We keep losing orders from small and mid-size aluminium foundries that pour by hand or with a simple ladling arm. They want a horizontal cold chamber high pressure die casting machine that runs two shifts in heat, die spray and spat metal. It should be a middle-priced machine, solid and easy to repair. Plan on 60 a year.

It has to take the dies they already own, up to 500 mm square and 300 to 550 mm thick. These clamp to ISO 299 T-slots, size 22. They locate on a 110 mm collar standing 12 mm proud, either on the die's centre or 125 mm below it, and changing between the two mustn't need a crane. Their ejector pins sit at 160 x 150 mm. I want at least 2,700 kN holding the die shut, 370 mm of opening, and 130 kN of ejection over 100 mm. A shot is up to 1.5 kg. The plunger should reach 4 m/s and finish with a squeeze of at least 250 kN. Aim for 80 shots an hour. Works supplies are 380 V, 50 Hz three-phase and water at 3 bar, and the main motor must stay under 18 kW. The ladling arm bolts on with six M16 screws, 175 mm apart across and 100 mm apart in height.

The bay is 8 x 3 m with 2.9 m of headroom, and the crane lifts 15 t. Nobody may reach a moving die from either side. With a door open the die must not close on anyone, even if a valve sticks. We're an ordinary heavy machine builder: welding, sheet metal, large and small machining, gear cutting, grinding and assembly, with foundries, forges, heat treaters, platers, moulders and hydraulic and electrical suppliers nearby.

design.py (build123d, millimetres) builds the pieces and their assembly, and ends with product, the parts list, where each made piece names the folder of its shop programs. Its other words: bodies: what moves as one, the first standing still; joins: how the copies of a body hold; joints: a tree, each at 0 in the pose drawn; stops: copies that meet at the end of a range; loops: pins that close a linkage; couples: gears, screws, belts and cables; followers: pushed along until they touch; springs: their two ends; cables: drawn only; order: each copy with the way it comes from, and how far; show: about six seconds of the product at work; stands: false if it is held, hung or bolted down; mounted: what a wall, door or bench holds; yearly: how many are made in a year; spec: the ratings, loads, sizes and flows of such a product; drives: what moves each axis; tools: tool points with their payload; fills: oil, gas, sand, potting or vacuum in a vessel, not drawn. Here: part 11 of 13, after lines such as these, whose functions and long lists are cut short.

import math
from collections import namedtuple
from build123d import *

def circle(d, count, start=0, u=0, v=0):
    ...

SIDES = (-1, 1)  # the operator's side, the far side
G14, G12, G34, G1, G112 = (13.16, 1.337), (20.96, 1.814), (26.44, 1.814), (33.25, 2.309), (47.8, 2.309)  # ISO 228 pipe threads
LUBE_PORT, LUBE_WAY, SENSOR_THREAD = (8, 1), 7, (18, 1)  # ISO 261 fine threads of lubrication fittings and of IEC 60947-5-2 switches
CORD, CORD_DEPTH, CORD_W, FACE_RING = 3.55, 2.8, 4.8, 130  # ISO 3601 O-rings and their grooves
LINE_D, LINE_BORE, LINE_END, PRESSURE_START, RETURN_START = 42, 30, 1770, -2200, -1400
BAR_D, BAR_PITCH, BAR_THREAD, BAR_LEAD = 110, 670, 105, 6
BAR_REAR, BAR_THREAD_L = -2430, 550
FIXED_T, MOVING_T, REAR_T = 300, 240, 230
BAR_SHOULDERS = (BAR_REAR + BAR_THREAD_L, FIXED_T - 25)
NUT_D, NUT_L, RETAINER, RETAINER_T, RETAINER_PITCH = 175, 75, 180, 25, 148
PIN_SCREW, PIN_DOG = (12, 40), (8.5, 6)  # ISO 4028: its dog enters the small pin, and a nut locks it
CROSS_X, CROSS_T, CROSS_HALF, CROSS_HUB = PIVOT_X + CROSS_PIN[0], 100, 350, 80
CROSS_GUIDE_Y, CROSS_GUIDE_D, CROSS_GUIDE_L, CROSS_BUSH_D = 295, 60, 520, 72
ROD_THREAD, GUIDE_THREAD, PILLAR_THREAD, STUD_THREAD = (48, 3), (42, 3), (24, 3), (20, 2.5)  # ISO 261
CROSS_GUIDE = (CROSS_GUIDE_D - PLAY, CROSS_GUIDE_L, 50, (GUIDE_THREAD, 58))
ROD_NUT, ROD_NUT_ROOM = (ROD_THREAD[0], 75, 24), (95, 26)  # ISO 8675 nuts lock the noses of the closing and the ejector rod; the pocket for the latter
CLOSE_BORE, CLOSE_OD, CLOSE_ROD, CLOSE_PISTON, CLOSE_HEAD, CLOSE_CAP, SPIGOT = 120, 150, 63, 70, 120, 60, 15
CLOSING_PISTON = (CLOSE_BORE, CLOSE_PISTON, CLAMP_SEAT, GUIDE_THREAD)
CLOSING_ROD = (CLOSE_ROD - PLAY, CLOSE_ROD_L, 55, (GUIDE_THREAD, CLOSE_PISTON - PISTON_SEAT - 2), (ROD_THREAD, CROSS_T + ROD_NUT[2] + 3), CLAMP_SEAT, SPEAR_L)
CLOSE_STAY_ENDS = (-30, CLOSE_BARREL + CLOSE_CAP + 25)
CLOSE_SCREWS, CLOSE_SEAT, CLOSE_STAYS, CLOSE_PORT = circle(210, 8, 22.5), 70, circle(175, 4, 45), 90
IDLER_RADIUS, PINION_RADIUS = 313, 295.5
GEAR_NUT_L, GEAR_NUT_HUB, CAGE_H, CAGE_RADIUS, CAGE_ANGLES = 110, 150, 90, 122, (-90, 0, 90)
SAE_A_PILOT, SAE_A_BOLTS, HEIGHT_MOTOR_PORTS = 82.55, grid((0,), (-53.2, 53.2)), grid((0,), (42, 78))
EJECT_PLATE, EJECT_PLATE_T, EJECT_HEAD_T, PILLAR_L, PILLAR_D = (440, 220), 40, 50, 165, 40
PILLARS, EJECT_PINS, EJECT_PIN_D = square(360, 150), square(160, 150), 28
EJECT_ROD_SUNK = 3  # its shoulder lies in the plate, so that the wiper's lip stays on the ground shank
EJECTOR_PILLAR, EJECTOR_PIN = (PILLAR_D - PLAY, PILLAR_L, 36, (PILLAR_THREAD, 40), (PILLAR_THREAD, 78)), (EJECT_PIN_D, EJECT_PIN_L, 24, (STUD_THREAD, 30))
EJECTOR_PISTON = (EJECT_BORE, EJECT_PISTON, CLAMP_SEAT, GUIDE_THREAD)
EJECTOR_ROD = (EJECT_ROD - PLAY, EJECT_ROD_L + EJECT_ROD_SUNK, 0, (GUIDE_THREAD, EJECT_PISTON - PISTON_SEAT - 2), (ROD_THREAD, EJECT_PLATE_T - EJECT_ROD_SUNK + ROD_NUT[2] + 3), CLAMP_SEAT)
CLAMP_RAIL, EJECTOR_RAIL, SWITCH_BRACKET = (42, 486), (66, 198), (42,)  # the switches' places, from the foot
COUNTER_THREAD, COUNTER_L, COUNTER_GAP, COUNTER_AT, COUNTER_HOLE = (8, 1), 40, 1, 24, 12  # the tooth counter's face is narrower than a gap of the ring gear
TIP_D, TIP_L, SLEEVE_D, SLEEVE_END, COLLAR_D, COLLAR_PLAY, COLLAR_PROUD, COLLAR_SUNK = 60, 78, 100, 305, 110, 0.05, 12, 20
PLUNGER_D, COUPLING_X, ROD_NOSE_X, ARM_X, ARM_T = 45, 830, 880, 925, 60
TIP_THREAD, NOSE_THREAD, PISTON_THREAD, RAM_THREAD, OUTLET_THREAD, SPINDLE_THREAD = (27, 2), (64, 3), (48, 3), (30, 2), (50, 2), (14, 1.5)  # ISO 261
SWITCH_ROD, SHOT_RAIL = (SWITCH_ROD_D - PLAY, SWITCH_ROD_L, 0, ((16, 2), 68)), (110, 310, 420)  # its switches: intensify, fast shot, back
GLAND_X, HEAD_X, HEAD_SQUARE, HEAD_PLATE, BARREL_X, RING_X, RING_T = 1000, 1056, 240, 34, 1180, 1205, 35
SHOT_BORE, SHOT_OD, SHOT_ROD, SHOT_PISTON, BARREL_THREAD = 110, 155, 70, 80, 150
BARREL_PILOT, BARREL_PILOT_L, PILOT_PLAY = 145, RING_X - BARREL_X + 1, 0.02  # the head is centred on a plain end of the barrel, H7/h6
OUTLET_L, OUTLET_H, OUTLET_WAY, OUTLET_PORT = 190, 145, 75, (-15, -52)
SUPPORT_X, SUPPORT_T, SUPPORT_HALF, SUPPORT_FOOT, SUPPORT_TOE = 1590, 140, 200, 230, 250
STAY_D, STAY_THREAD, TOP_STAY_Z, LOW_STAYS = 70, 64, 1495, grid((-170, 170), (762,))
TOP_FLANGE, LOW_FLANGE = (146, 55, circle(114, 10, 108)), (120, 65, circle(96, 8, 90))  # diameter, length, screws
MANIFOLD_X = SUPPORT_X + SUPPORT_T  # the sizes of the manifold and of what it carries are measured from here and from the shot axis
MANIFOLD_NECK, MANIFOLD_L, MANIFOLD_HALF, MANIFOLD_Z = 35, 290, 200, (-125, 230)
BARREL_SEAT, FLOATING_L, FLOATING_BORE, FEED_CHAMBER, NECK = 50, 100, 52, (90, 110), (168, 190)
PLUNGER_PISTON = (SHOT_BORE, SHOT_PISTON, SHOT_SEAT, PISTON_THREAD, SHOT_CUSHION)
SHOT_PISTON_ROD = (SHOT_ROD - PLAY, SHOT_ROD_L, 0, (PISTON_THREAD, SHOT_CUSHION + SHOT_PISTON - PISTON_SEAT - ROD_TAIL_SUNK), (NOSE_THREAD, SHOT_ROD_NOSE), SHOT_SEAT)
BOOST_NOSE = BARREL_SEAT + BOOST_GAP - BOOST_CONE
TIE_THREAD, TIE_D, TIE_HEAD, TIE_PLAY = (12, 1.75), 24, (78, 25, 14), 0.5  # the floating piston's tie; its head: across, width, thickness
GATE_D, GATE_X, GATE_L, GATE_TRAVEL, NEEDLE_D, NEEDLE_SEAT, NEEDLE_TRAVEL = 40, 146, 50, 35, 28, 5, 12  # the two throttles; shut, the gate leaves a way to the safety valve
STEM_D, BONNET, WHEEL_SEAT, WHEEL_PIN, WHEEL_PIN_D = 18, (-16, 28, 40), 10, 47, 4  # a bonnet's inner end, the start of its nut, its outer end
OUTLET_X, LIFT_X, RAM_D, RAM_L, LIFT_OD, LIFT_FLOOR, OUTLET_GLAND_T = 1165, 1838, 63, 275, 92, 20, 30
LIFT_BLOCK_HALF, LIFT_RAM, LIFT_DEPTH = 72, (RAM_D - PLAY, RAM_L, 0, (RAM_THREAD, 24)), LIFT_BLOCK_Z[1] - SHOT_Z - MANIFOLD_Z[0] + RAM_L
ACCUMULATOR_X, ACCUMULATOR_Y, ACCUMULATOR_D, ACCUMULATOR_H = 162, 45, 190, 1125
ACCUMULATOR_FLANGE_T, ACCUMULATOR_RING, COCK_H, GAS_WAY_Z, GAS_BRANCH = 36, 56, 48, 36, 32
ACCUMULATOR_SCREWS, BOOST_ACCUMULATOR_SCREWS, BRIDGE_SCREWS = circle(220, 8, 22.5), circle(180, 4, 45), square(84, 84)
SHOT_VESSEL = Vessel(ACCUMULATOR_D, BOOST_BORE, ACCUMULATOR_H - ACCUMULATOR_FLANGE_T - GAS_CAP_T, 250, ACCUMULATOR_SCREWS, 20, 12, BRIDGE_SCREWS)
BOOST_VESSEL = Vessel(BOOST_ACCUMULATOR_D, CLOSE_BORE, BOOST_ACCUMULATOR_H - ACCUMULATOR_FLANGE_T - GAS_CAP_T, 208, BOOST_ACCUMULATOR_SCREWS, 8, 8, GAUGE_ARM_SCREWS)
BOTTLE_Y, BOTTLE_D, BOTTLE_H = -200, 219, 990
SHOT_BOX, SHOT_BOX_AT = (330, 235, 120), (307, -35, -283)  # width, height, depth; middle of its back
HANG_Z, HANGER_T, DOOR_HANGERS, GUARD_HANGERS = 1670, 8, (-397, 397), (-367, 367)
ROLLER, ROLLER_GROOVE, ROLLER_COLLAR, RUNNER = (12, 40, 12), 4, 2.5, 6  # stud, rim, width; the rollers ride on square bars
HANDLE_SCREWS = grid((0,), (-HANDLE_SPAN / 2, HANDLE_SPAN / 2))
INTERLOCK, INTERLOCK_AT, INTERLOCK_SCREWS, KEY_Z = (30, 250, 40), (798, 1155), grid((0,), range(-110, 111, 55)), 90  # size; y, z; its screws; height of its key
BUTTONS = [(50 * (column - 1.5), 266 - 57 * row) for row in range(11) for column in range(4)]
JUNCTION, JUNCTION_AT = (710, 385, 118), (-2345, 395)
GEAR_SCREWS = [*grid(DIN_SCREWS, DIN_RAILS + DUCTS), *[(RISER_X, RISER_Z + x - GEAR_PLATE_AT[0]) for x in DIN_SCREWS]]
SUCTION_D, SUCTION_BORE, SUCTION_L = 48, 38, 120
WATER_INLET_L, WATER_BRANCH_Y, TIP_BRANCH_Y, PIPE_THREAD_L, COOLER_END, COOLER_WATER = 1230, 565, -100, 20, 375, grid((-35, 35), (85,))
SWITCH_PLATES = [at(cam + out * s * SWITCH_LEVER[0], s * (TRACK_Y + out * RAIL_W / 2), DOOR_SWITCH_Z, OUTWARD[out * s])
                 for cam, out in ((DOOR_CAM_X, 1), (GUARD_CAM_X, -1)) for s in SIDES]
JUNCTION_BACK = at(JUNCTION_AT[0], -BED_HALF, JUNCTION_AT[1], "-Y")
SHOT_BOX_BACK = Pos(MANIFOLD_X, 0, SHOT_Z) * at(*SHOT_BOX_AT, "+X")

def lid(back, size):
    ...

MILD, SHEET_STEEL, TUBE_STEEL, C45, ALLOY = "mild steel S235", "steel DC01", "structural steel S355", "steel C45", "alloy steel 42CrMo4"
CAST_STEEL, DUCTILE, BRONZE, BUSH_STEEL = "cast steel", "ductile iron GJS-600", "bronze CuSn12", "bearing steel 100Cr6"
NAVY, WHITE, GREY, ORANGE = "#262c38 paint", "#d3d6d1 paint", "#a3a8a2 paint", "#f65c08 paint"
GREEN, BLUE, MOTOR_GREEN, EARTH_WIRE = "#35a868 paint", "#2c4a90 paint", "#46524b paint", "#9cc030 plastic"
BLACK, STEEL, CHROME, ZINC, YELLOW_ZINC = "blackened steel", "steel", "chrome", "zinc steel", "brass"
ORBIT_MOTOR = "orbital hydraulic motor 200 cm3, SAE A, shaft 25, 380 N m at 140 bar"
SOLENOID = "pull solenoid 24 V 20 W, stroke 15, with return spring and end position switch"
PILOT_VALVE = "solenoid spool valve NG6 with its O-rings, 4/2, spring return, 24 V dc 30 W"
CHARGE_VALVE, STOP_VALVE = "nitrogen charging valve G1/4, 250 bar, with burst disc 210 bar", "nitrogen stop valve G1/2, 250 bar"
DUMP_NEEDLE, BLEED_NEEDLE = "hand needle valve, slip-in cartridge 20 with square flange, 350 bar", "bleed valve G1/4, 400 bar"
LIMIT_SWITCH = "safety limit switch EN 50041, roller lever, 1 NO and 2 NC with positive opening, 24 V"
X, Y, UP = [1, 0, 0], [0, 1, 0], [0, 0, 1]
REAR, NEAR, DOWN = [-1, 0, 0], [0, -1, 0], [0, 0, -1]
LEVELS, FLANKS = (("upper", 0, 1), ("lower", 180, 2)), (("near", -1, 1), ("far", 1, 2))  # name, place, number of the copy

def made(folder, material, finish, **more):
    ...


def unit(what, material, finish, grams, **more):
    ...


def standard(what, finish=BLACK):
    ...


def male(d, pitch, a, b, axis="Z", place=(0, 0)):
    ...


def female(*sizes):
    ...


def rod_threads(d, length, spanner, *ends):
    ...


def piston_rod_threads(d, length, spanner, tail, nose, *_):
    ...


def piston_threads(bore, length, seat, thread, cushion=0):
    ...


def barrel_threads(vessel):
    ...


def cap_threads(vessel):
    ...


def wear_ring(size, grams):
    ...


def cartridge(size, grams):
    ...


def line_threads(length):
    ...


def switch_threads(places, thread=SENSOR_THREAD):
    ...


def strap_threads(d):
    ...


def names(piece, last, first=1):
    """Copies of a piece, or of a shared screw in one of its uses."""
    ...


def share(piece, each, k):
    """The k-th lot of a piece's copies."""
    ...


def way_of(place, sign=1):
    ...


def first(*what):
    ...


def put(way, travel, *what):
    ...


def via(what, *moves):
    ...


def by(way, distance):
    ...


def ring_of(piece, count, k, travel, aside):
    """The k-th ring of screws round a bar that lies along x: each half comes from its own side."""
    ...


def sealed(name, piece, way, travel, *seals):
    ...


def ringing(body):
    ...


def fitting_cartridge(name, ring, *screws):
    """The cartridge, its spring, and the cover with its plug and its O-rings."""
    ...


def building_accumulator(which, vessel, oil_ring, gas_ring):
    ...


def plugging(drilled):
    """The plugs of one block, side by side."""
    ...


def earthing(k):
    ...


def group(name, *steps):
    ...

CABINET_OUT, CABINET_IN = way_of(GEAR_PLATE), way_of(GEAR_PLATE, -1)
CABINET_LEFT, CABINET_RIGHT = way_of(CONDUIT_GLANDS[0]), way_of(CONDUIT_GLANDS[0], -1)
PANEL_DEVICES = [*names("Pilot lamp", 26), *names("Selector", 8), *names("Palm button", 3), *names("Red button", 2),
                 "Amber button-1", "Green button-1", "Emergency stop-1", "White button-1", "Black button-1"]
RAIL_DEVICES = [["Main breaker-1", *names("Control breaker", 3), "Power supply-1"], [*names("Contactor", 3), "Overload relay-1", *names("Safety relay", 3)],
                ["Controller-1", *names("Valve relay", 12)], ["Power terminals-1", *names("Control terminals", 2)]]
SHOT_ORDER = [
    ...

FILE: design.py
    group("floating piston", first("Floating piston-1"), *ringing("floating piston")),
    put(REAR, 220, "@floating piston"),
    put(REAR, 240, "Floating piston tie-1"),  # a pin spanner holds the intensifier piston from behind
    put(X, 150, "@end cover"),
    put(X, 90, *names("End cover screw", 8)),
    group("outlet block", first("Outlet block-1"), *plugging("outlet block"), put(DOWN, 10, "Large seal-8"), put(DOWN, 40, "Outlet pipe-1"), put(UP, 10, "Large seal-3"),
          *fitting_cartridge("outlet valve", "Large seal-5", *names("Outlet valve screw", 4))),
    put(UP, 200, "@outlet block"),
    group("shot barrel", first("Shot barrel-1"), put(REAR, 10, "Barrel face seal-2"), put(X, 10, "Barrel face seal-3")),
    put(REAR, 220, "@shot barrel"),
    put(REAR, 430, "Clamp plate-1"),
    put(REAR, 210, *names("Clamp bolt", 4)),
    put(REAR, 70, "Barrel ring-1"),
    group("shot piston", first("Shot piston-1"), put(REAR, 20, "Main seal-4"), put(REAR, 110, "Shot rod-1"), put(UP, 40, "Piston set screw-3"), *ringing("plunger")),
    put(REAR, 520, "@shot piston"),
    group("shot head", first("Shot head-1"), *plugging("shot head")),
    put(REAR, 340, "@shot head"),
    *ring_of("Barrel ring screw", 12, 1, 70, 200),
    via([*names("Outlet screw", 4)], by(DOWN, 172), by(REAR, 350)),
    group("shot gland", first("Shot gland-1"), put(REAR, 45, "Wear ring 70-1"), put(X, 25, "Wear ring 70-2"), put(REAR, 30, "Shot rod seal-1", "Shot rod wiper-1"), put(X, 30, "Gland seal-1")),
    put(REAR, 230, "@shot gland"),
    *ring_of("Gland screw", 6, 1, -90, 200),
    group("switch guide", first("Switch guide-1"), put(X, 20, "Shot switch rail-1"), put(X, 30, *share("Bracket screw", 2, 6)),
          *[put(Y, 70, *names(piece, 9, 7)) for piece in ("Proximity switch", "Lock nut")], put(NEAR, 20, *names("Lock nut", 11, 10))),
    put(UP, 30, "@switch guide"),
    put(UP, 170, *names("Switch guide screw", 2)),
    group("switch arm", first("Switch arm-1"), put(X, 80, "Switch rod-1"), put(REAR, 30, "Switch rod nut-1")),
    put(REAR, 480, "@switch arm"),
    put(UP, 150, "Stroke cover-1"),
    put(UP, 20, *names("Stroke cover screw", 2)),
    group("plunger", first("Plunger rod-1"), put(REAR, 480, "Water tube-1"), put(REAR, 650, "Plunger coupling-1"), put(REAR, 70, "Tip seal-1"), put(REAR, 70, "Plunger tip-1")),
    put(REAR, 950, "@plunger"),
    put(REAR, 330, "Shot sleeve-1", "Shot hole plug-1"),
    put(REAR, 40, *names("Sleeve key", 2)),
    put(REAR, 50, *names("Sleeve key screw", 2)),
    group("top stay", first("Stay-3"), put(REAR, 80, "Top stay flange-1"), put(X, 80, "Top stay flange-2")),
    put(UP, 200, "@top stay"),
    *ring_of("Top stay screw", 10, 1, 100, 70),
    *ring_of("Top stay screw", 10, 2, -100, 70),
    *fitting_cartridge("fast shot valve", "Main seal-3", *names("Fast shot valve screw", 4)),
    *fitting_cartridge("check valve", "Middle seal-5", *share("Cartridge valve screw", 4, 1)),
    *fitting_cartridge("intensifier valve", "Middle seal-6", *share("Cartridge valve screw", 4, 2)),
    put(NEAR, 120, "Reducing valve-1", "Pilot valve-1", "Pilot spool-1"),
    put(NEAR, 60, "Dump valve-1", "Dump knob-1"),
    put(NEAR, 40, *names("Dump valve screw", 4)),
    put(UP, 30, "Bleed valve-1", "Bleed knob-1"),
    put(NEAR, 110, *names("Reducing valve screw", 4), *share("Pilot valve screw", 4, 1)),
    put(Y, 210, "Safety valve-1", "Pilot valve-2", "Pilot spool-2"),
    put(Y, 80, *share("Pilot valve screw", 4, 2)),
    put(REAR, 30, "Spool valve-4", "Valve spool-4"),
    put(REAR, 90, *names("Spool valve screw", 20, 17)),
    sealed("speed bonnet", "Throttle bonnet-1", REAR, 20, "Small seal-1", "Middle seal-7"),
    group("intensifier throttle", first("Throttle bonnet-2"), put(REAR, 20, "Small seal-2", "Middle seal-8"), put(REAR, 80, "Intensifier needle-1")),
    put(X, 80, "@speed bonnet"),
    put(X, 80, "@intensifier throttle"),
    put(X, 30, "Speed handwheel-1", "Intensifier knob-1"),
    put(Y, 40, *names("Wheel pin", 2)),
    *building_accumulator("Shot", SHOT_VESSEL, *names("Spigot seal 160", 3, 2)),
    *building_accumulator("Intensifier", BOOST_VESSEL, *names("Spigot seal 120", 4, 3)),
    put(UP, 50, "Pressure switch-1"),
    put(UP, 70, *names("Accumulator screw", 12)),
    group("gas bridge", first("Gas bridge-1"), put(NEAR, 20, "Port plug-2"), put(X, 20, "Charging valve-1", "Charging valve wheel-1"), put(DOWN, 10, *names("Middle seal", 4, 3)),
          put(DOWN, 30, "Nitrogen bottle-1"), put(UP, 90, *share("Bridge screw", 4, 1)), put(DOWN, 20, "Bottle valve-1", "Bottle valve wheel-1")),
    put(UP, 50, "@gas bridge"),
    put(UP, 90, *share("Bridge screw", 4, 2)),
    group("strap channel", first("Strap channel-1"), put(REAR, 30, "Bottle saddle-1", "Accumulator saddle-1")),
    put(X, 80, "@strap channel"),
    put(REAR, 300, "Bottle strap-1", "Accumulator strap-1"),
    put(X, 50, *names("Nut M12", 6, 3)),
    group("gauge arm", first("Gauge arm-1"), *plugging("gauge arm"), put(DOWN, 10, "Pilot seal-5")),
    put(UP, 20, "@gauge arm"),
    put(UP, 60, *names("Gauge arm screw", 2)),
    put(UP, 20, "Charging valve-2", "Charging valve wheel-2"),
    put(UP, 20, *names("Gauge cock", 2)),
    put(UP, 20, "Shot gauge-1", "Small gauge-1"),
]

OIL_ORDER = [
    group("pump set", first("Motor-1", "Motor shaft-1"), put(Y, 70, "Jaw coupling-1"), put(Y, 190, "Bell housing-1"),
          *[put(NEAR, 44, *share("Bell housing screw", 2, k)) for k in (1, 2)], put(Y, 60, "Pump-1", "Pump shaft-1"), put(Y, 40, *names("Pump screw", 2))),
    put(REAR, 400, "@pump set"),
    sealed("suction flange", "Suction flange-1", NEAR, 10, "Large seal-4"),
    put(Y, 30, "@suction flange"),
    put(Y, 90, *names("Suction screw", 4), "Suction valve-1"),
    *[via(share("Motor screw", 2, k), by(UP, 52), by(REAR, 44 * s)) for _, s, k in FLANKS],
    via(["Return filter-1"], by(UP, 270), by(REAR, 500)),
    via(["Large hose end-6"], by(REAR, 500), by(UP, 600)),
    put(UP, 20, "Valve block gasket-1"),
    group("valve block", first("Valve block-1"), *plugging("valve block"), put(DOWN, 30, "Large hose end-5"), put(NEAR, 20, "Port plug-1"), put(Y, 30, "Small hose end-4")),
    put(UP, 135, "@valve block"),
    put(UP, 200, *names("Valve block screw", 4)),
    put(UP, 150, *names("Mounting screw", 2), "Breather-1"),
    put(UP, 30, *names("Spool valve", 3), *names("Valve spool", 3), "Relief valve-1"),
    put(UP, 130, *names("Spool valve screw", 16)),
    put(UP, 340, "Oil switch-1", "Gauge cock-3"),
    put(UP, 20, "Small gauge-2"),
    put(Y, 30, "Oil cooler-1", "Level gauge-1"),
    put(Y, 50, *names("Mounting screw", 6, 3), *names("Banjo bolt", 2)),
    put(REAR, 20, "Thin hose end-3"),
    put(X, 20, "Thin hose end-4", "Thin hose end-5"),
    put(X, 30, "Small hose end-6"),
    put(X, 30, *names("Large hose end", 4), "Lift valve-1", "Lift valve lever-1"),
    put(X, 100, *names("Lift valve screw", 4)),
    via(names("Tube fitting", 2), by(UP, 20), by(X, 100)),
    put(NEAR, 20, "Tube fitting-3", "Tube fitting-6"),
    put(Y, 20, "Tube fitting-4"),
    put(REAR, 30, "Small hose end-7", *names("Small hose end", 3)),
    put(NEAR, 30, *names("Hose elbow", 3, 2)),
    put(Y, 30, "Small hose end-5", *names("Thin hose elbow", 6, 5)),
    put(UP, 30, *names("Hose elbow", 5, 4)),
    put(DOWN, 20, "Lift check valve-1"),
    put(DOWN, 20, "Tube fitting-5", "Tube fitting-7"),
    put(Y, 20, "Tube fitting-8"),
    *[put(REAR, 20, f"Water valve-{k}", f"Water valve lever-{k}") for k in (1, 2, 3)],
    put(UP, 20, "Tip water valve-1"),
    put(Y, 20, *names("Tube fitting", 10, 9)),
    put(Y, 20, "Tube fitting-11"),
    put(NEAR, 20, "Air cock-1", "Air cock lever-1"),
]

GUARD_ORDER = [
    *[group(f"{flank} track", first(f"Track-{k}"), put([0, s, 0], 20, f"Runner bar-{2 * k - 1}"), put([0, -s, 0], 20, f"Runner bar-{2 * k}"))
      for flank, s, k in FLANKS],
    sealed("near rear panel", "Near rear panel-1", REAR, 20, "Grommet-9"),
    sealed("far rear panel", "Far rear panel-1", REAR, 20, "Large grommet-2"),
    *[put([0, s, 0], 150, f"@{flank} rear panel") for flank, s, _ in FLANKS],
    put(REAR, 30, *names("Rear panel screw", 8)),
    group("guard frame", first("Rear cross tube-1"), put(UP, 100, *names("Rear post", 2)), put(X, 10, *names("Grommet", 8, 5)),
          put(X, 30, "@near track"), put(X, 30, "@far track"), put(X, 30, *names("Rail arm", 2)),
          put(DOWN, 30, *names("Front post", 2)), put(DOWN, 30, *names("Post foot", 2)), put(X, 60, *names("Gusset", 4)), put(REAR, 30, *names("Splash plate", 2))),
    via(["@guard frame"], by(UP, 280), by(REAR, 400)),
    put(UP, 80, *names("Post screw", 4), *names("Cross tube screw", 2)),
    via(names("Thin hose elbow", 4), by(X, 60), by(UP, 200), by(NEAR, 450)),
    *[step for _, s, k in FLANKS for step in (put([0, s, 0], 30, *share("Track stop", 2, 2 * k - 1)), put([0, -s, 0], 30, *share("Track stop", 2, 2 * k)),
                                              put(DOWN, 50, *share("Track stop screw", 4, k)))],
    *[step for flank, s, k in FLANKS for step in (
        group(f"{flank} guard", first(f"{flank.title()} toggle guard-1"), put(UP, 20, *share("Hanger", 2, k + 2)), put([0, -s, 0], 30, f"Guard cam-{k}", f"Guard keel-{k}"),
              put([0, s, 0], 30, *share("Roller", 2, k + 2)),
              put([0, s, 0], 20, f"Guard handle-{k}"), put([0, -s, 0], 20, *share("Handle screw", 2, k + 2))),
        via([f"@{flank} guard"], by(X, 300), by(UP, 16), by(NEAR, 40 * s)),  # hung on ahead of the rear panel, and rolled back
        put([0, -s, 0], 30, *share("Keep screw", 2, k + 2)),
        group(f"{flank} door", first(f"{flank.title()} door-1"), put([0, -s, 0], 30, f"Interlock key-{k}", *share("Door stiffener", 2, k)), put(UP, 20, f"Door head-{k}"),
              put(UP, 20, *share("Hanger", 2, k)), put([0, s, 0], 20, f"Door cam-{k}"),
              put([0, -s, 0], 30, *share("Roller", 2, k)),
              put([0, s, 0], 20, f"Door handle-{k}"), put([0, -s, 0], 20, *share("Handle screw", 2, k))),
        via([f"@{flank} door"], by(UP, 16), by(Y, 150 * s)),
        put([0, s, 0], 30, *share("Keep screw", 2, k)))],
    group("far end panel", first("Far end panel-1"), put(REAR, 30, "Door interlock-2"), put(X, 20, *share("Interlock screw", 5, 2))),
    put(X, 320, "@far end panel"),
    put(X, 320, "Inner end panel-1"),
    *[put([0, s, 0], 30, *share("End panel screw", 3, k)) for _, s, k in FLANKS],
    put(UP, 110, "Near rail cover-1", "Far rail cover-1"),
    put(UP, 20, *names("Rail cover screw", 16)),
    put(Y, 20, "Tube cap-1", "Tube cap-4"),
    put(NEAR, 20, "Tube cap-2", "Tube cap-3"),
    *[put([0, s, 0], 20, f"Grommet-{k + 9}") for _, s, k in FLANKS],
    *[put(way_of(plate), 45, *what) for k, plate in enumerate(SWITCH_PLATES, 1)
      for what in ([f"Switch plate-{k}", f"Grommet-{k}"], share("Rail cover screw", 2, 8 + k), [f"Door switch-{k}", f"Door switch lever-{k}"], share("Door switch screw", 4, k))],
]

CONTROL_ORDER = [
    put(NEAR, 20, *names("Desk spacer", 4)),
    group("desk back", first("Desk back-1"), earthing(4)),
    group("desk", first("Desk-1"), put(Y, 40, "@desk back"), put(DOWN, 20, *names("Cable gland", 2)), put(UP, 20, *names("Cable gland nut", 2)),
          put(REAR, 20, "Cable gland-4"), via(["Cable gland nut-4"], by(X, 170), by(UP, 150)),
          put(REAR, 20, *names("Small cable gland", 4, 3)), put(X, 170, *names("Cable gland nut", 12, 11)),
          put(NEAR, 200, *names("Box terminals", 4)), put(NEAR, 200, *names("Box terminal screw", 8)),
          put(NEAR, 20, "Near end panel-1"), put(REAR, 30, "Door interlock-1"), put(X, 20, *share("Interlock screw", 5, 1))),
    put(X, 320, "@desk"),
    put(NEAR, 100, *names("Desk screw", 4)),
    group("button plate", first("Button plate-1"), put(NEAR, 60, *PANEL_DEVICES), put(Y, 60, *names("Device nut", len(BUTTONS)))),
    put(NEAR, 60, "@button plate"),
    put(NEAR, 20, *names("Panel screw", 12, 9)),
    *[group(f"{box.lower()} lid", first(f"{box} lid-1"), put(way_of(lid(back, size)), 30, f"{box} seal-1"))
      for box, back, size in (("Shot box", SHOT_BOX_BACK, SHOT_BOX), ("Junction box", JUNCTION_BACK, JUNCTION))],
    group("shot box", first("Shot box-1"), put(REAR, 20, "Box hanger-1"), put(NEAR, 60, "Emergency stop-3", "White button-2", "Black button-2"),
          put(Y, 60, *names("Device nut", 47, 45)), put(DOWN, 20, "Cable gland-3", "Multiple gland-3"), put(UP, 10, "Cable gland nut-3", "Conduit nut-6"),
          earthing(6), put(X, 130, "Box terminals-7"), put(X, 130, *share("Box terminal screw", 2, 7)), put(X, 30, "@shot box lid"),
          put(DOWN, 20, *share("Panel screw", 2, 1)), put(UP, 20, *share("Panel screw", 2, 2))),
    put(DOWN, 50, "@shot box"),
    put(DOWN, 30, *names("Box screw", 4, 3)),
    put(NEAR, 30, "Junction box-1"),
    via(names("Box screw", 2), by(NEAR, 30), by(DOWN, 150), by(NEAR, 300)),
    earthing(5),
    put(REAR, 20, "Conduit gland-2", "Cable gland-7", "Small cable gland-1"),
    put(X, 20, "Conduit nut-2", "Cable gland nut-7", "Cable gland nut-9"),
    put(X, 20, "Cable gland-8", "Small cable gland-2"),
    put(REAR, 250, "Cable gland nut-8", "Cable gland nut-10"),
    put(UP, 20, *names("Cable gland", 6, 5), *names("Multiple gland", 2)),
    put(DOWN, 20, *names("Cable gland nut", 6, 5), *names("Conduit nut", 5, 4)),
    put(NEAR, 130, *names("Box terminals", 6, 5)),
    put(NEAR, 130, *names("Box terminal screw", 12, 9)),
    put(NEAR, 30, "@junction box lid"),
    put(DOWN, 20, *share("Panel screw", 2, 3)),
    put(UP, 20, *share("Panel screw", 2, 4)),
    group("gear plate", first("Gear plate-1"), put(CABINET_OUT, 20, *names("Din rail", 4), *names("Wire duct", 5)), put(CABINET_OUT, 70, *names("Din rail screw", len(GEAR_SCREWS))),
          put(CABINET_OUT, 20, *[device for rail in RAIL_DEVICES for device in rail])),
    group("left cabinet door", first("Left cabinet door-1"), put(CABINET_LEFT, 20, *share("Hinge socket half", 3, 1)),
          put(CABINET_OUT, 30, "Isolator handle-1", "Swing handle-1", *share("Cabinet lock", 2, 1)), put(CABINET_IN, 30, *names("Device nut", 51, 48)),
          earthing(2), put(CABINET_IN, 40, "Isolator-1", *share("Lock tongue", 2, 1))),
    group("window door", first("Window door-1"), put(CABINET_RIGHT, 20, *names("Hinge socket half", 8, 7)), put(CABINET_OUT, 20, "Window rubber-1", "Window knob-1"),
          put(CABINET_IN, 20, "Window pane-1")),
    group("right cabinet door", first("Right cabinet door-1"), put(CABINET_RIGHT, 20, *share("Hinge socket half", 3, 2)),
          put(CABINET_OUT, 20, *names("Hinge pin half", 8, 7)),
          put(CABINET_OUT, 60, "Swing handle-2", *share("Cabinet lock", 2, 2), "Green button-2", "Red button-3", "Emergency stop-2", "Touch screen-1", "Keypad-1"),
          put(CABINET_IN, 60, *names("Device nut", 57, 52), *names("Screen nut", 8)), earthing(3),
          put(CABINET_IN, 40, *share("Lock tongue", 2, 2)), put(UP, 25, "@window door")),
    group("cabinet", first("Cabinet shell-1"), put(DOWN, 200, "Cabinet floor-1"), put(UP, 20, "Cabinet roof-1"), put(CABINET_OUT, 50, *names("Cabinet sill", 2)),
          earthing(1), put(UP, 40, "Large grommet-1"), put(CABINET_IN, 30, "Conduit gland-3"), put(CABINET_OUT, 20, "Conduit nut-3"),
          put(CABINET_OUT, 20, *names("Plate boss", 4)), put(CABINET_OUT, 300, "@gear plate"), put(CABINET_OUT, 30, *names("Gear plate screw", 4)),
          put(CABINET_LEFT, 60, "Cabinet fan-1", "Cabinet vent-1", "Service port-1", "Conduit gland-1"), put(CABINET_RIGHT, 20, "Conduit nut-1", "Cable gland nut-13"),
          put(UP, 30, *names("Eye bolt", 2)), *[via([f"Nut M12-{k}"], by(DOWN, 40), by(CABINET_LEFT, 200 * s), by(CABINET_OUT, 400)) for _, s, k in FLANKS],
          put(CABINET_OUT, 50, "Cabinet post-1"),
          *[via(share("Panel screw", 2, 6 + k), by(DOWN, 20 * s), by(CABINET_IN, 30), by(CABINET_LEFT, 100), by(CABINET_OUT, 150)) for _, s, k in FLANKS],
          put(UP, 20, "Tower foot-1", "Tower green lamp-1", "Tower amber lamp-1", "Tower red lamp-1"),
          put(UP, 20, *names("Tower screw", 3)),
          *[via([f"@{hand} cabinet door"], by(aside, 31), by(CABINET_OUT, 300)) for hand, aside in (("left", CABINET_LEFT), ("right", CABINET_RIGHT))],
          *[via([f"Hinge pin half-{k}" for k in halves], by(way, 25), by(CABINET_OUT, 50)) for way, halves in ((DOWN, (1, 2, 4, 5)), (UP, (3, 6)))],
          put(CABINET_IN, 40, "Left door seal-1", "Right door seal-1")),  # stuck on last, when the hinges have been welded
    put(REAR, 100, "@cabinet"),
]

product = {
    "name": "Cold chamber die casting machine, 3000 kN",
    "yearly": 60,
    "pieces": {
        # base
        "Bed sole": made("bed_sole", MILD, NAVY),
        "Near bed web": made("near_bed_web", MILD, NAVY),
        "Far bed web": made("far_bed_web", MILD, NAVY),
        "Bed flange": made("bed_flange", MILD, NAVY),
        "Bed band": made("bed_band", MILD, NAVY),
        "Bed rib": made("bed_rib", MILD, NAVY),
        "Tapped rib": made("tapped_rib", MILD, NAVY),
        "Rear wall": made("rear_wall", MILD, NAVY),
        "Step wall": made("step_wall", MILD, NAVY),
        "Tank wall": made("tank_wall", MILD, NAVY),
        "Tank baffle": made("tank_baffle", MILD, NAVY),
        "Tank floor": made("tank_floor", MILD, NAVY),
        "Tank lid": made("tank_lid", MILD, NAVY),
        "Pit floor": made("pit_floor", MILD, NAVY),
        "Nose sole": made("nose_sole", MILD, NAVY),
        "Nose web": made("nose_web", MILD, NAVY),
        "Nose band": made("nose_band", MILD, NAVY),
        "Nose rib": made("nose_rib", MILD, NAVY),
        "Pad rib": made("pad_rib", MILD, NAVY),
        "Nose wall": made("nose_wall", MILD, NAVY),
        "Nose end": made("nose_end", MILD, NAVY),
        "Deck": made("deck", MILD, NAVY),
        "Support seat": made("support_seat", MILD, NAVY),
        "Platen stop": made("platen_stop", MILD, NAVY),
        "Motor shelf": made("motor_shelf", MILD, NAVY),
        "Motor rail": made("motor_rail", MILD, NAVY),
        "Pressure line": made("pressure_line", TUBE_STEEL, NAVY, threads=line_threads(LINE_END - PRESSURE_START)),
        "Return line": made("return_line", TUBE_STEEL, NAVY, threads=line_threads(LINE_END - RETURN_START)),
        "Outlet line": made("outlet_line", MILD, NAVY),
        "Suction pipe": made("suction_pipe", MILD, NAVY, threads=[male(*G112, 0, PIPE_THREAD_L), male(*G112, SUCTION_L, SUCTION_L - PIPE_THREAD_L)]),
        "Suction flange": unit("hose end DN38 with flange SAE 1 1/2, ISO 6162-1", "mild steel", ZINC, 1400),
        "Strainer": unit("suction strainer G1 1/2, 125 micron, 130 L/min", "steel", ZINC, 700, threads=[female(*G112, 0, 25)]),
        "Suction valve": unit("lockshield ball valve G1 1/2, full bore, with hose end DN38", "brass", "nickel", 1500, threads=[female(*G112, 0, PIPE_THREAD_L + 4)]),
        "Hatch frame": made("hatch_frame", MILD, NAVY),
        "Hatch gasket": made("hatch_gasket", "rubber NBR", "black rubber"),
        "Hatch": made("hatch", MILD, NAVY),
        "Way": made("way", C45, STEEL),
        "Way stop": made("way_stop", C45, BLACK),
        "Levelling screw": standard("ISO4017 M24x60", ZINC),
        # platens and tie bars
        "Fixed platen": made("fixed_platen", CAST_STEEL, WHITE),
        "Platen bolt": standard("ISO4017 M24x80"),
        "Moving platen": made("moving_platen", CAST_STEEL, WHITE, threads=[*[female(24, 3, -MOVING_T, 50 - MOVING_T, "X", p) for p in PILLARS]]),
        "Rear platen": made("rear_platen", CAST_STEEL, WHITE,
            threads=[*[female(42, 3, 0, -70, "X", (s * CROSS_GUIDE_Y, 0)) for s in SIDES],
                     *[female(24, 3, -REAR_T, 48 - REAR_T, "X", p) for p in circle(2 * IDLER_RADIUS, 4, 45)]]),
        "Shoe": made("shoe", BRONZE, "bronze"),
        "Taper shoe": made("taper_shoe", BRONZE, "bronze"),
        "Jack plate": made("jack_plate", MILD, BLACK),
        "Way wiper": unit("way wiper profile 8 x 7, cut to 100", "rubber NBR", "black rubber", 5),
        "Guide bush": made("guide_bush", BRONZE, "bronze"),
        "Bar wiper": unit("wiper ring ISO 6195-A 110 x 118 x 5", "rubber NBR", "black rubber", 9),
        "Tie bar": made("tie_bar", ALLOY, CHROME,
            threads=[male(BAR_THREAD, BAR_LEAD, end, shoulder + 2 * s * BAR_LEAD) for end, shoulder, s in zip((BAR_REAR, FIXED_T + NUT_L), BAR_SHOULDERS, SIDES)]),
        "Front nut": made("front_nut", C45, BLACK, threads=[female(BAR_THREAD, BAR_LEAD, 0, NUT_L)]),
        "Nut retainer": made("nut_retainer", MILD, WHITE),
        "Bar dowel": unit("dowel pin ISO 8734 16 x 40", "steel", STEEL, 62),
        "Retainer screw": standard("ISO4762 M12x120"),
        # toggle
        "Rear link": made("rear_link", CAST_STEEL, WHITE),
        "Front link": made("front_link", CAST_STEEL, WHITE),
        "Drive link": made("drive_link", C45, WHITE),
        "Crosshead": made("crosshead", CAST_STEEL, WHITE, threads=[female(48, 3, -CROSS_T / 2, CROSS_T / 2, "X")]),
        "Toggle pin": made("toggle_pin", ALLOY, STEEL),
        "Pin keeper": made("pin_keeper", MILD, BLACK),
        "Toggle bush": made("toggle_bush", BUSH_STEEL, STEEL),
        "Small pin": made("small_pin", ALLOY, STEEL),
        "Pin set screw": unit("set screw with dog point ISO 4028 M12 x 40, 45H", "steel", BLACK, 28, threads=[male(PIN_SCREW[0], 1.75, PIN_SCREW[1] - PIN_DOG[1], 0)]),
        "Small bush": made("small_bush", BUSH_STEEL, STEEL),
        "Crosshead guide": made("crosshead_guide", C45, CHROME, threads=rod_threads(*CROSS_GUIDE)),
        "Crosshead bush": made("crosshead_bush", BRONZE, "bronze"),
        # closing cylinder
        "Closing head": made("closing_head", C45, WHITE, threads=[*[female(20, 2.5, CLOSE_HEAD, CLOSE_HEAD - 40, "Z", p) for p in CLOSE_STAYS]]),
        "Closing barrel": made("closing_barrel", TUBE_STEEL, WHITE),
        "Closing cap": made("closing_cap", C45, WHITE),
        "Closing stay": made("closing_stay", ALLOY, BLACK, threads=[male(*STUD_THREAD, end, end - 40 * s) for end, s in zip(CLOSE_STAY_ENDS, SIDES)]),
        "Closing stay nut": standard("ISO4032 M20"),
        "Closing rod": made("closing_rod", ALLOY, CHROME, threads=piston_rod_threads(*CLOSING_ROD)),
        "Rod nut": unit("thin lock nut ISO 8675 M48x3, class 05", "steel", BLACK, 560, threads=[female(*ROD_THREAD, 0, ROD_NUT[2])]),
        "Closing piston": made("closing_piston", DUCTILE, STEEL, threads=piston_threads(*CLOSING_PISTON)),
        "Piston set screw": standard("ISO4026 M8x25"),
        "Cushion valve": unit("cushion valve G1/4, needle with reverse check, 350 bar", "steel", ZINC, 45, threads=[male(*G14, 0, -10)]),
        # die height drive
        "Gear nut": made("gear_nut", C45, BLACK, threads=[female(BAR_THREAD, BAR_LEAD, 0, GEAR_NUT_L)]),
        "Nut cage": made("nut_cage", DUCTILE, WHITE),
        "Ring gear": made("ring_gear", C45, BLACK),
        "Ring gear bush": made("ring_gear_bush", BRONZE, "bronze"),
        "Idler": made("idler", C45, BLACK),
        "Idler bush": made("idler_bush", BRONZE, "bronze"),
        "Idler pin": made("idler_pin", C45, STEEL, threads=[male(*PILLAR_THREAD, -36, -6)]),
        "Gear guard": made("gear_guard", SHEET_STEEL, WHITE),
        "Pinion": made("pinion", ALLOY, BLACK),
        "Height motor bracket": made("height_motor_bracket", MILD, WHITE),
        "Height motor": unit(ORBIT_MOTOR, "cast iron", "black paint", 8200, threads=[*[female(*G12, -58, -43, "X", p) for p in HEIGHT_MOTOR_PORTS]]),
        "Height motor shaft": unit(ORBIT_MOTOR, "steel", STEEL, 500),
        # ejector
        "Ejector pillar": made("ejector_pillar", C45, CHROME, threads=rod_threads(*EJECTOR_PILLAR)),
        "Pillar nut": standard("ISO4032 M24"),
        "Ejector head": made("ejector_head", C45, WHITE),
        "Ejector barrel": made("ejector_barrel", DUCTILE, WHITE),
        "Ejector plate": made("ejector_plate", C45, BLACK, threads=[female(48, 3, EJECT_ROD_SUNK, EJECT_PLATE_T), *[female(20, 2.5, 0, EJECT_PLATE_T, "Z", p) for p in EJECT_PINS]]),
        "Ejector bush": made("ejector_bush", BRONZE, "bronze"),
        "Ejector pin": made("ejector_pin", ALLOY, STEEL, threads=rod_threads(*EJECTOR_PIN)),
        "Ejector rod": made("ejector_rod", ALLOY, CHROME, threads=piston_rod_threads(*EJECTOR_ROD)),
        "Ejector piston": made("ejector_piston", DUCTILE, STEEL, threads=piston_threads(*EJECTOR_PISTON)),
        # safety ratchet
        "Ratchet bar": made("ratchet_bar", ALLOY, BLACK),
        "Pawl housing": made("pawl_housing", ALLOY, WHITE),
        "Ratchet slide": made("ratchet_slide", BRONZE, "bronze"),
        "Ratchet cover": made("ratchet_cover", MILD, WHITE),
        "Pawl": made("pawl", ALLOY, STEEL),
        "Pawl solenoid": unit(SOLENOID, "steel", ZINC, 550),
        "Pawl solenoid core": unit(SOLENOID, "steel", STEEL, 60, threads=[male(8, 1.25, 0, -14)]),
        # lubrication and position switches
        "Lube pump": unit("central oil lubricator 2 L, 24 V, 15 bar, with level and pressure switch", "PC", "yellow plastic", 3200),
        "Lube distributor": unit("single-line oil distributor, 5 metering valves 0.4 cm3, unions for tube 6 and 4", "aluminium", "aluminium", 260),
        "Lube fitting": unit("straight union M8x1 for tube 4", "brass", "brass", 9, threads=[male(*LUBE_PORT, 0, -6)]),
        "Grease nipple": unit("grease nipple DIN 71412 A M8x1", "steel", ZINC, 4, threads=[male(*LUBE_PORT, 0, -5.5)]),
        "Clamp switch rail": made("clamp_switch_rail", MILD, ZINC, threads=switch_threads(CLAMP_RAIL)),
        "Ejector switch rail": made("ejector_switch_rail", MILD, ZINC, threads=switch_threads(EJECTOR_RAIL)),
        "Switch bracket": made("switch_bracket", MILD, ZINC, threads=switch_threads(SWITCH_BRACKET) + switch_threads([COUNTER_AT], COUNTER_THREAD)),
        "Shot switch rail": made("shot_switch_rail", MILD, ZINC, threads=switch_threads(SHOT_RAIL[2:])),
        "Proximity switch": unit("inductive proximity switch M18x1 x 65, flush, 5 mm, PNP 24 V, plug M12", "brass", "nickel", 45, threads=[male(*SENSOR_THREAD, 0, 46)]),
        "Lock nut": unit("thin nut M18x1, 24 across flats", "brass", "nickel", 8, threads=[female(*SENSOR_THREAD, 0, 4)]),
        "Tooth counter": unit("inductive proximity switch M8x1 x 40, flush, 2 mm, 2 kHz, PNP 24 V, with its lock nut and cable", "steel", "nickel", 15, threads=[male(*COUNTER_THREAD, 0, COUNTER_L - 8)]),
        "Sensor box": unit("passive distribution box, 6 sockets M12, 24 V", "PA6", "black plastic", 130),
        # shot sleeve and plunger
        "Shot sleeve": made("shot_sleeve", "tool steel H13", BLACK),
        "Shot hole plug": made("shot_hole_plug", C45, BLACK),
        "Sleeve key": made("sleeve_key", C45, BLACK),

        "Plunger tip": made("plunger_tip", "tool steel H13", BLACK, threads=[female(*TIP_THREAD, TIP_L - CORD_W, TIP_L - 34)]),
        "Tip seal": unit("O-ring ISO 3601 23.6 x 3.55, FKM", "rubber FKM", "black rubber", 2),
        "Plunger rod": made("plunger_rod", ALLOY, BLACK, threads=[male(*TIP_THREAD, -32, -4)]),
        "Water tube": made("water_tube", "stainless steel 304", "stainless steel"),
        "Plunger coupling": made("plunger_coupling", ALLOY, BLACK, threads=[female(*NOSE_THREAD, ARM_X - COUPLING_X, ROD_NOSE_X - COUPLING_X - 4)]),
        "Switch arm": made("switch_arm", C45, BLACK, threads=[female(*NOSE_THREAD, 0, ARM_T)]),
        "Switch rod": made("switch_rod", C45, BLACK, threads=rod_threads(*SWITCH_ROD)),
        "Switch rod nut": made("switch_rod_nut", C45, BLACK),
        "Shot rod": made("shot_rod", ALLOY, CHROME, threads=piston_rod_threads(*SHOT_PISTON_ROD)),
        "Shot piston": made("shot_piston", DUCTILE, STEEL, threads=piston_threads(*PLUNGER_PISTON)),
        # shot frame
        "Shot support": made("shot_support", TUBE_STEEL, WHITE),
        "Toe clamp": made("toe_clamp", MILD, NAVY),
        "Stay": made("stay", ALLOY, WHITE, threads=[male(STAY_THREAD, 4, 1, 65), male(STAY_THREAD, 4, SUPPORT_X - FIXED_T - 1, SUPPORT_X - FIXED_T - 65)]),
        "Top stay flange": made("top_stay_flange", C45, WHITE, threads=[female(STAY_THREAD, 4, 0, TOP_FLANGE[1])]),
        "Low stay flange": made("low_stay_flange", C45, WHITE, threads=[female(STAY_THREAD, 4, 0, LOW_FLANGE[1])]),
        "Gib": made("gib", C45, BLACK),
        "Outlet gland": made("outlet_gland", DUCTILE, NAVY),
        "Lift cylinder": made("lift_cylinder", DUCTILE, WHITE),
        "Lift ram": made("lift_ram", C45, CHROME, threads=rod_threads(*LIFT_RAM)),
        # shot cylinder and intensifier
        "Shot manifold": made("shot_manifold", C45, WHITE,
            threads=[female(BARREL_THREAD, 3, 0, BARREL_SEAT - 6, "X"), female(*RAM_THREAD, MANIFOLD_Z[0], MANIFOLD_Z[0] + 26, "Z", (LIFT_X - MANIFOLD_X, 0))]),
        "Shot barrel": made("shot_barrel", ALLOY, WHITE,
            threads=[male(BARREL_THREAD, 3, BARREL_PILOT_L, RING_X + RING_T - BARREL_X), male(BARREL_THREAD, 3, MANIFOLD_X + BARREL_SEAT - BARREL_X, MANIFOLD_X - BARREL_X)]),
        "Clamp plate": made("clamp_plate", C45, BLACK),
        "Clamp bolt": standard("ISO4017 M24x200"),
        "Barrel ring": made("barrel_ring", ALLOY, WHITE, threads=[female(BARREL_THREAD, 3, 0, RING_T)]),
        "Shot head": made("shot_head", C45, WHITE),
        "Shot gland": made("shot_gland", DUCTILE, WHITE),
        "Outlet block": made("outlet_block", C45, WHITE, threads=[female(*OUTLET_THREAD, -OUTLET_H, 17 - OUTLET_H, "Z", (OUTLET_X - HEAD_X, 0))]),
        "Outlet pipe": made("outlet_pipe", TUBE_STEEL, CHROME, threads=[male(*OUTLET_THREAD, -16, -4)]),
        "Switch guide": made("switch_guide", "cast iron", WHITE),
        "Stroke cover": made("stroke_cover", SHEET_STEEL, GREY),
        "Floating piston": made("floating_piston", ALLOY, STEEL),
        "Intensifier piston": made("intensifier_piston", ALLOY, STEEL, threads=[female(*TIE_THREAD, BOOST_NOSE, BOOST_NOSE + 24)]),
        "Floating piston tie": made("floating_piston_tie", ALLOY, STEEL, threads=[male(*TIE_THREAD, -20, -2 * TIE_THREAD[1])]),
        "Vent filter": unit("mesh vent filter G1/4", "brass", "brass", 20, threads=[male(*G14, 0, -8)]),
        "End cover": made("end_cover", C45, WHITE),
        "Intensifier manifold": made("intensifier_manifold", C45, WHITE),
        "Small plug": unit("socket plug DIN 906 G1/4", "steel", WHITE, 9, threads=[male(*G14, -0.3, -10.3)]),
        "Middle plug": unit("socket plug DIN 906 G1", "steel", WHITE, 70, threads=[male(*G1, -0.3, -12.3)]),
        "Large plug": unit("socket plug DIN 906 G1 1/2", "steel", WHITE, 240, threads=[male(*G112, -0.3, -20.3)]),
        # seals
        "Piston seal 110": unit("piston seal ISO 7425-1 110 x 94.5 x 6.3, NBR with PTFE face, 400 bar", "rubber NBR", "black rubber", 22),
        "Piston seal 120": unit("piston seal ISO 7425-1 120 x 104.5 x 6.3, NBR with PTFE face, 400 bar", "rubber NBR", "black rubber", 24),
        "Piston seal 160": unit("piston seal ISO 7425-1 160 x 144.5 x 6.3, NBR with PTFE face, 400 bar", "rubber NBR", "black rubber", 33),
        "Wear ring 110": wear_ring("110 x 105", 25),
        "Wear ring 120": wear_ring("120 x 115", 28),
        "Wear ring 160": wear_ring("160 x 155", 37),
        "Wear ring 63": wear_ring("63 x 68", 15),
        "Wear ring 70": wear_ring("70 x 75", 17),
        "Rod seal": unit("rod seal ISO 7425-2 63 x 78.5 x 6.3, NBR with PTFE face, 400 bar", "rubber NBR", "black rubber", 15),
        "Rod wiper": unit("wiper ring ISO 6195-A 63 x 71 x 5", "rubber NBR", "black rubber", 5),
        "Shot rod seal": unit("rod seal ISO 7425-2 70 x 85.5 x 6.3, NBR with PTFE face, 400 bar", "rubber NBR", "black rubber", 17),
        "Shot rod wiper": unit("wiper ring ISO 6195-A 70 x 78 x 5", "rubber NBR", "black rubber", 6),
        "Spigot seal 120": standard("ORING 114x3.55", "black rubber"),
        "Barrel face seal": standard("ORING 130x3.55", "black rubber"),
        "Gland seal": standard("ORING 94x3.55", "black rubber"),
        "Spigot seal 160": standard("ORING 154x3.55", "black rubber"),
        "Pilot seal": standard("ORING 9x3.55", "black rubber"),
        "Small seal": standard("ORING 18x3.55", "black rubber"),
        "Middle seal": standard("ORING 30x3.55", "black rubber"),
        "Large seal": standard("ORING 47.5x3.55", "black rubber"),
        "Main seal": standard("ORING 56x3.55", "black rubber"),
        # accumulators
        "Shot accumulator": made("shot_accumulator", ALLOY, WHITE, threads=barrel_threads(SHOT_VESSEL)),
        "Shot oil cap": made("shot_oil_cap", C45, WHITE, threads=cap_threads(SHOT_VESSEL)),
        "Shot gas cap": made("shot_gas_cap", C45, WHITE, threads=cap_threads(SHOT_VESSEL)),
        "Shot gas piston": made("shot_gas_piston", "aluminium 6061-T6", "aluminium"),
        "Intensifier accumulator": made("intensifier_accumulator", ALLOY, WHITE, threads=barrel_threads(BOOST_VESSEL)),
        "Intensifier oil cap": made("intensifier_oil_cap", C45, WHITE, threads=cap_threads(BOOST_VESSEL)),
        "Intensifier gas cap": made("intensifier_gas_cap", C45, WHITE, threads=cap_threads(BOOST_VESSEL)),
        "Intensifier gas piston": made("intensifier_gas_piston", "aluminium 6061-T6", "aluminium"),
        "Nitrogen bottle": unit("seamless nitrogen bottle 25 L, 210 bar, flanged neck", "steel", WHITE, 46000,
            threads=[female(*G12, -BOTTLE_H, 16 - BOTTLE_H), *[female(12, 1.75, 0, -25, "Z", p) for p in BRIDGE_SCREWS]]),
        "Gas bridge": made("gas_bridge", C45, WHITE),
        "Charging valve": unit(CHARGE_VALVE, "steel", BLACK, 300, threads=[male(*G14, 0, -10)]),
        "Charging valve wheel": unit(CHARGE_VALVE, "steel", ZINC, 50),
        "Bottle valve": unit(STOP_VALVE, "brass", "brass", 400, threads=[male(*G12, 0, -10)]),
        "Bottle valve wheel": unit(STOP_VALVE, "steel", BLUE, 60),
        "Strap channel": made("strap_channel", MILD, WHITE),
        "Bottle saddle": made("bottle_saddle", MILD, WHITE),
        "Accumulator saddle": made("accumulator_saddle", MILD, WHITE),
        "Bottle strap": unit("U-bolt M12 for 219 tube", "steel", WHITE, 600, threads=[*strap_threads(BOTTLE_D)]),
        "Accumulator strap": unit("U-bolt M12 for 190 tube", "steel", WHITE, 560, threads=[*strap_threads(ACCUMULATOR_D)]),
        "Gauge arm": made("gauge_arm", C45, WHITE),
        "Gauge cock": unit("gauge snubber G1/4, 400 bar", "brass", "brass", 120, threads=[male(*G14, 0, -10), female(*G14, COCK_H, COCK_H - 14)]),
        "Shot gauge": unit("pressure gauge 100 mm, 400 bar, G1/4 below", "stainless steel", "stainless steel", 600, threads=[male(*G14, 0, -11)]),
        # shot valves
        "Valve cover 40": made("valve_cover_40", C45, WHITE),
        "Valve sleeve 40": cartridge(40, 1050),
        "Poppet 40": cartridge(40, 560),
        "Fast shot valve screw": standard("ISO4762 M20x80"),
        "Valve cover 25": made("valve_cover_25", C45, "dark grey paint"),
        "Valve sleeve 25": cartridge(25, 300),
        "Poppet 25": cartridge(25, 130),
        "Reducing valve": unit("pressure reducing valve NG10 with reverse check valve, 315 bar", "cast iron", BLUE, 3600),
        "Pilot valve": unit(PILOT_VALVE, "cast iron", "#2b3654 paint", 1480),
        "Pilot spool": unit(PILOT_VALVE, "steel", STEEL, 15),
        "Valve cover 32": made("valve_cover_32", C45, WHITE),
        "Valve sleeve 32": cartridge(32, 640),
        "Poppet 32": cartridge(32, 330),
        "Poppet spring": made("poppet_spring", "spring steel", STEEL),
        "Safety valve": unit("relief cartridge G1/2, 170 bar, with normally open unloading solenoid 24 V 20 W", "steel", BLACK, 480, threads=[male(*G12, 0, -10)]),
        "Dump valve": unit(DUMP_NEEDLE, "steel", BLACK, 300),
        "Dump knob": unit(DUMP_NEEDLE, "steel", "red paint", 40),
        "Bleed valve": unit(BLEED_NEEDLE, "steel", ZINC, 130, threads=[male(*G14, 0, -10)]),
        "Bleed knob": unit(BLEED_NEEDLE, "steel", "dark green paint", 40),
        "Pressure switch": unit("pressure switch G1/4, 400 bar, 24 V", "steel", "dark grey paint", 450, threads=[male(*G14, 0, -6.5)]),
        "Throttle bonnet": made("throttle_bonnet", C45, BLACK, threads=[male(*G1, BONNET[0], -CORD_W), female(*SPINDLE_THREAD, *BONNET[1:])]),
        "Speed gate": made("speed_gate", ALLOY, BLACK, threads=[male(*SPINDLE_THREAD, BONNET[2], BONNET[1] - GATE_TRAVEL + 3)]),
        "Speed handwheel": unit("spoked handwheel 90, bore 10, cross drilled", "steel", BLACK, 400),
        "Intensifier needle": made("intensifier_needle", ALLOY, BLACK, threads=[male(*SPINDLE_THREAD, BONNET[2], BONNET[1] - GATE_TRAVEL + 3)]),
        "Intensifier knob": made("intensifier_knob", C45, BLACK),
        "Wheel pin": unit("coiled spring pin ISO 8750 4 x 28", "spring steel", STEEL, 1.8),
        # guards
        "Post foot": made("post_foot", MILD, WHITE),
        "Front post": made("front_post", MILD, WHITE),
        "Rail arm": made("rail_arm", MILD, WHITE),
        "Tube cap": unit("insert for square tube 50 x 3", "HDPE", "#d3d6d1 plastic", 11),
        "Gusset": made("gusset", MILD, WHITE),
        "Splash plate": made("splash_plate", SHEET_STEEL, WHITE),
        "Rear post": made("rear_post", MILD, WHITE),
        "Rear cross tube": made("rear_cross_tube", MILD, WHITE),
        "Track": made("track", MILD, WHITE),
        "Runner bar": made("runner_bar", MILD, STEEL),
        "Near rail cover": made("near_rail_cover", SHEET_STEEL, WHITE),
        "Far rail cover": made("far_rail_cover", SHEET_STEEL, WHITE),
        "Track stop": made("track_stop", MILD, BLACK),
        "Near door": made("near_door", SHEET_STEEL, ORANGE),
        "Far door": made("far_door", SHEET_STEEL, ORANGE),
        "Door head": made("door_head", MILD, GREY),
        "Door stiffener": made("door_stiffener", MILD, ORANGE),
        "Door cam": made("door_cam", MILD, GREY),
        "Guard cam": made("guard_cam", MILD, ORANGE),
        "Near end panel": made("near_end_panel", SHEET_STEEL, WHITE),
        "Inner end panel": made("inner_end_panel", SHEET_STEEL, WHITE),
        "Far end panel": made("far_end_panel", SHEET_STEEL, WHITE),
        "Near rear panel": made("near_rear_panel", SHEET_STEEL, WHITE),
        "Far rear panel": made("far_rear_panel", SHEET_STEEL, WHITE),
        "Door interlock": unit("key operated safety switch with guard locking, 2 NC with positive opening, solenoid 24 V 6 W", "zinc", "red paint", 600,
            threads=[female(5, 0.8, 0, 13, "Z", place) for place in INTERLOCK_SCREWS]),
        "Interlock key": unit("angled actuator key, weld-on", "mild steel", ZINC, 65),
        "Near toggle guard": made("near_toggle_guard", SHEET_STEEL, ORANGE),
        "Far toggle guard": made("far_toggle_guard", SHEET_STEEL, ORANGE),
        "Hanger": made("hanger", MILD, ORANGE),
        "Roller": unit("grooved door roller 40 x 12 on a sealed ball bearing, with collared stud M12", "steel", ZINC, 125, threads=[male(ROLLER[0], 1.75, 0, -HANGER_T - 2)]),
        "Door handle": unit("bow handle 175 x 55, M6", "aluminium", "black paint", 140, threads=[*[female(6, 1, 0, 14, "Z", p) for p in HANDLE_SCREWS]]),
        "Guard handle": unit("bow handle 175 x 36, M6", "aluminium", "black paint", 120, threads=[*[female(6, 1, 0, 14, "Z", p) for p in HANDLE_SCREWS]]),
        "Door guide": made("door_guide", MILD, NAVY),
        "Guard keel": made("guard_keel", MILD, ORANGE),
        "Guard guide": made("guard_guide", MILD, NAVY),
        "Switch plate": made("switch_plate", MILD, WHITE),
        "Door switch": unit(LIMIT_SWITCH, "zinc", "grey paint", 250),
        "Door switch lever": unit(LIMIT_SWITCH, "steel", ZINC, 35),
        "Cap screw M5x30": standard("ISO4762 M5x30"),
        # operator's box, shot box and junction box
        "Desk": made("desk", SHEET_STEEL, WHITE),
        "Desk back": made("desk_back", SHEET_STEEL, WHITE),
        "Desk spacer": made("desk_spacer", MILD, WHITE),
        "Button plate": made("button_plate", "aluminium 5052-H32", "#d5daf0 paint"),
        "Pilot lamp": unit("pilot lamp 22 mm, LED 24 V", "PA6", "black plastic", 45, threads=[male(22, 1.5, 0, -16)]),
        "Selector": unit("selector 22 mm, 3 positions, 24 V", "PA6", "black plastic", 45, threads=[male(22, 1.5, 0, -16)]),
        "Palm button": unit("mushroom push button 22 mm, head 40, 24 V", "PA6", "black plastic", 45, threads=[male(22, 1.5, 0, -16)]),
        "Amber button": unit("lit push button 22 mm, amber, 24 V", "PA6", "orange plastic", 45, threads=[male(22, 1.5, 0, -16)]),
        "Green button": unit("push button 22 mm, green, 24 V", "PA6", "green plastic", 45, threads=[male(22, 1.5, 0, -16)]),
        "Red button": unit("push button 22 mm, red, 24 V", "PA6", "red plastic", 45, threads=[male(22, 1.5, 0, -16)]),
        "Emergency stop": unit("emergency stop button 22 mm, head 40, 2 NC, 24 V", "PA6", "red plastic", 45, threads=[male(22, 1.5, 0, -16)]),
        "White button": unit("push button 22 mm, white, 24 V", "PA6", "white plastic", 45, threads=[male(22, 1.5, 0, -16)]),
        "Black button": unit("push button 22 mm, black, 24 V", "PA6", "black plastic", 45, threads=[male(22, 1.5, 0, -16)]),
        "Device nut": unit("ring nut M22x1.5 for panel devices", "PA6", "black plastic", 3, threads=[female(22, 1.5, 0, 5)]),
        "Box hanger": made("box_hanger", MILD, WHITE),
        "Shot box": made("shot_box", SHEET_STEEL, WHITE),
        "Shot box lid": made("shot_box_lid", SHEET_STEEL, WHITE),
        "Shot box seal": unit("closed-cell oil-resistant foam strip 12 x 6, self-adhesive, 1.1 m", "foam", "black rubber", 10),
        "Junction box": made("junction_box", SHEET_STEEL, NAVY),
        "Junction box lid": made("junction_box_lid", SHEET_STEEL, WHITE),
        "Junction box seal": unit("closed-cell oil-resistant foam strip 12 x 6, self-adhesive, 2.2 m", "foam", "black rubber", 20),
        "Conduit gland": unit("conduit gland M40x1.5", "PA6", "grey plastic", 60, threads=[male(40, 1.5, 0, -8)]),
        "Conduit nut": unit("gland lock nut M40x1.5", "PA6", "grey plastic", 8, threads=[female(40, 1.5, 0, 5)]),
        "Cable gland": unit("conduit gland M20x1.5", "PA6", "grey plastic", 15, threads=[male(20, 1.5, 0, -8)]),
        "Cable gland nut": unit("gland lock nut M20x1.5", "PA6", "grey plastic", 3, threads=[female(20, 1.5, 0, 5)]),
        "Multiple gland": unit("cable gland M40x1.5 with insert for 9 cables of 5, and blanking pins", "PA6", "grey plastic", 60, threads=[male(40, 1.5, 0, -8)]),
        "Small cable gland": unit("cable gland M20x1.5, for cables of 5 to 9", "PA6", "grey plastic", 12, threads=[male(20, 1.5, 0, -8)]),
        "Cable duct": made("cable_duct", MILD, NAVY),
        "Box terminals": unit("terminal strip 24 x 6 mm2, screwed on", "PA6", "light grey plastic", 120),
        "Earth stud": unit("earthing weld stud M8x16, contact flange 14, with serrated flange nut DIN 6923", "mild steel", YELLOW_ZINC, 14),
        "Grommet": unit("grommet for hole 12, wall 3", "rubber EPDM", "black rubber", 1),
        # cabinet
        "Cabinet shell": made("cabinet_shell", SHEET_STEEL, WHITE),
        "Cabinet floor": made("cabinet_floor", SHEET_STEEL, WHITE),
        "Cabinet roof": made("cabinet_roof", SHEET_STEEL, WHITE),
        "Large grommet": unit("grommet for hole 70, walls of 2 to 3", "rubber EPDM", "black rubber", 6),
        "Cabinet sill": made("cabinet_sill", SHEET_STEEL, WHITE),
        "Cabinet post": made("cabinet_post", SHEET_STEEL, WHITE),
        "Left cabinet door": made("left_cabinet_door", SHEET_STEEL, WHITE),
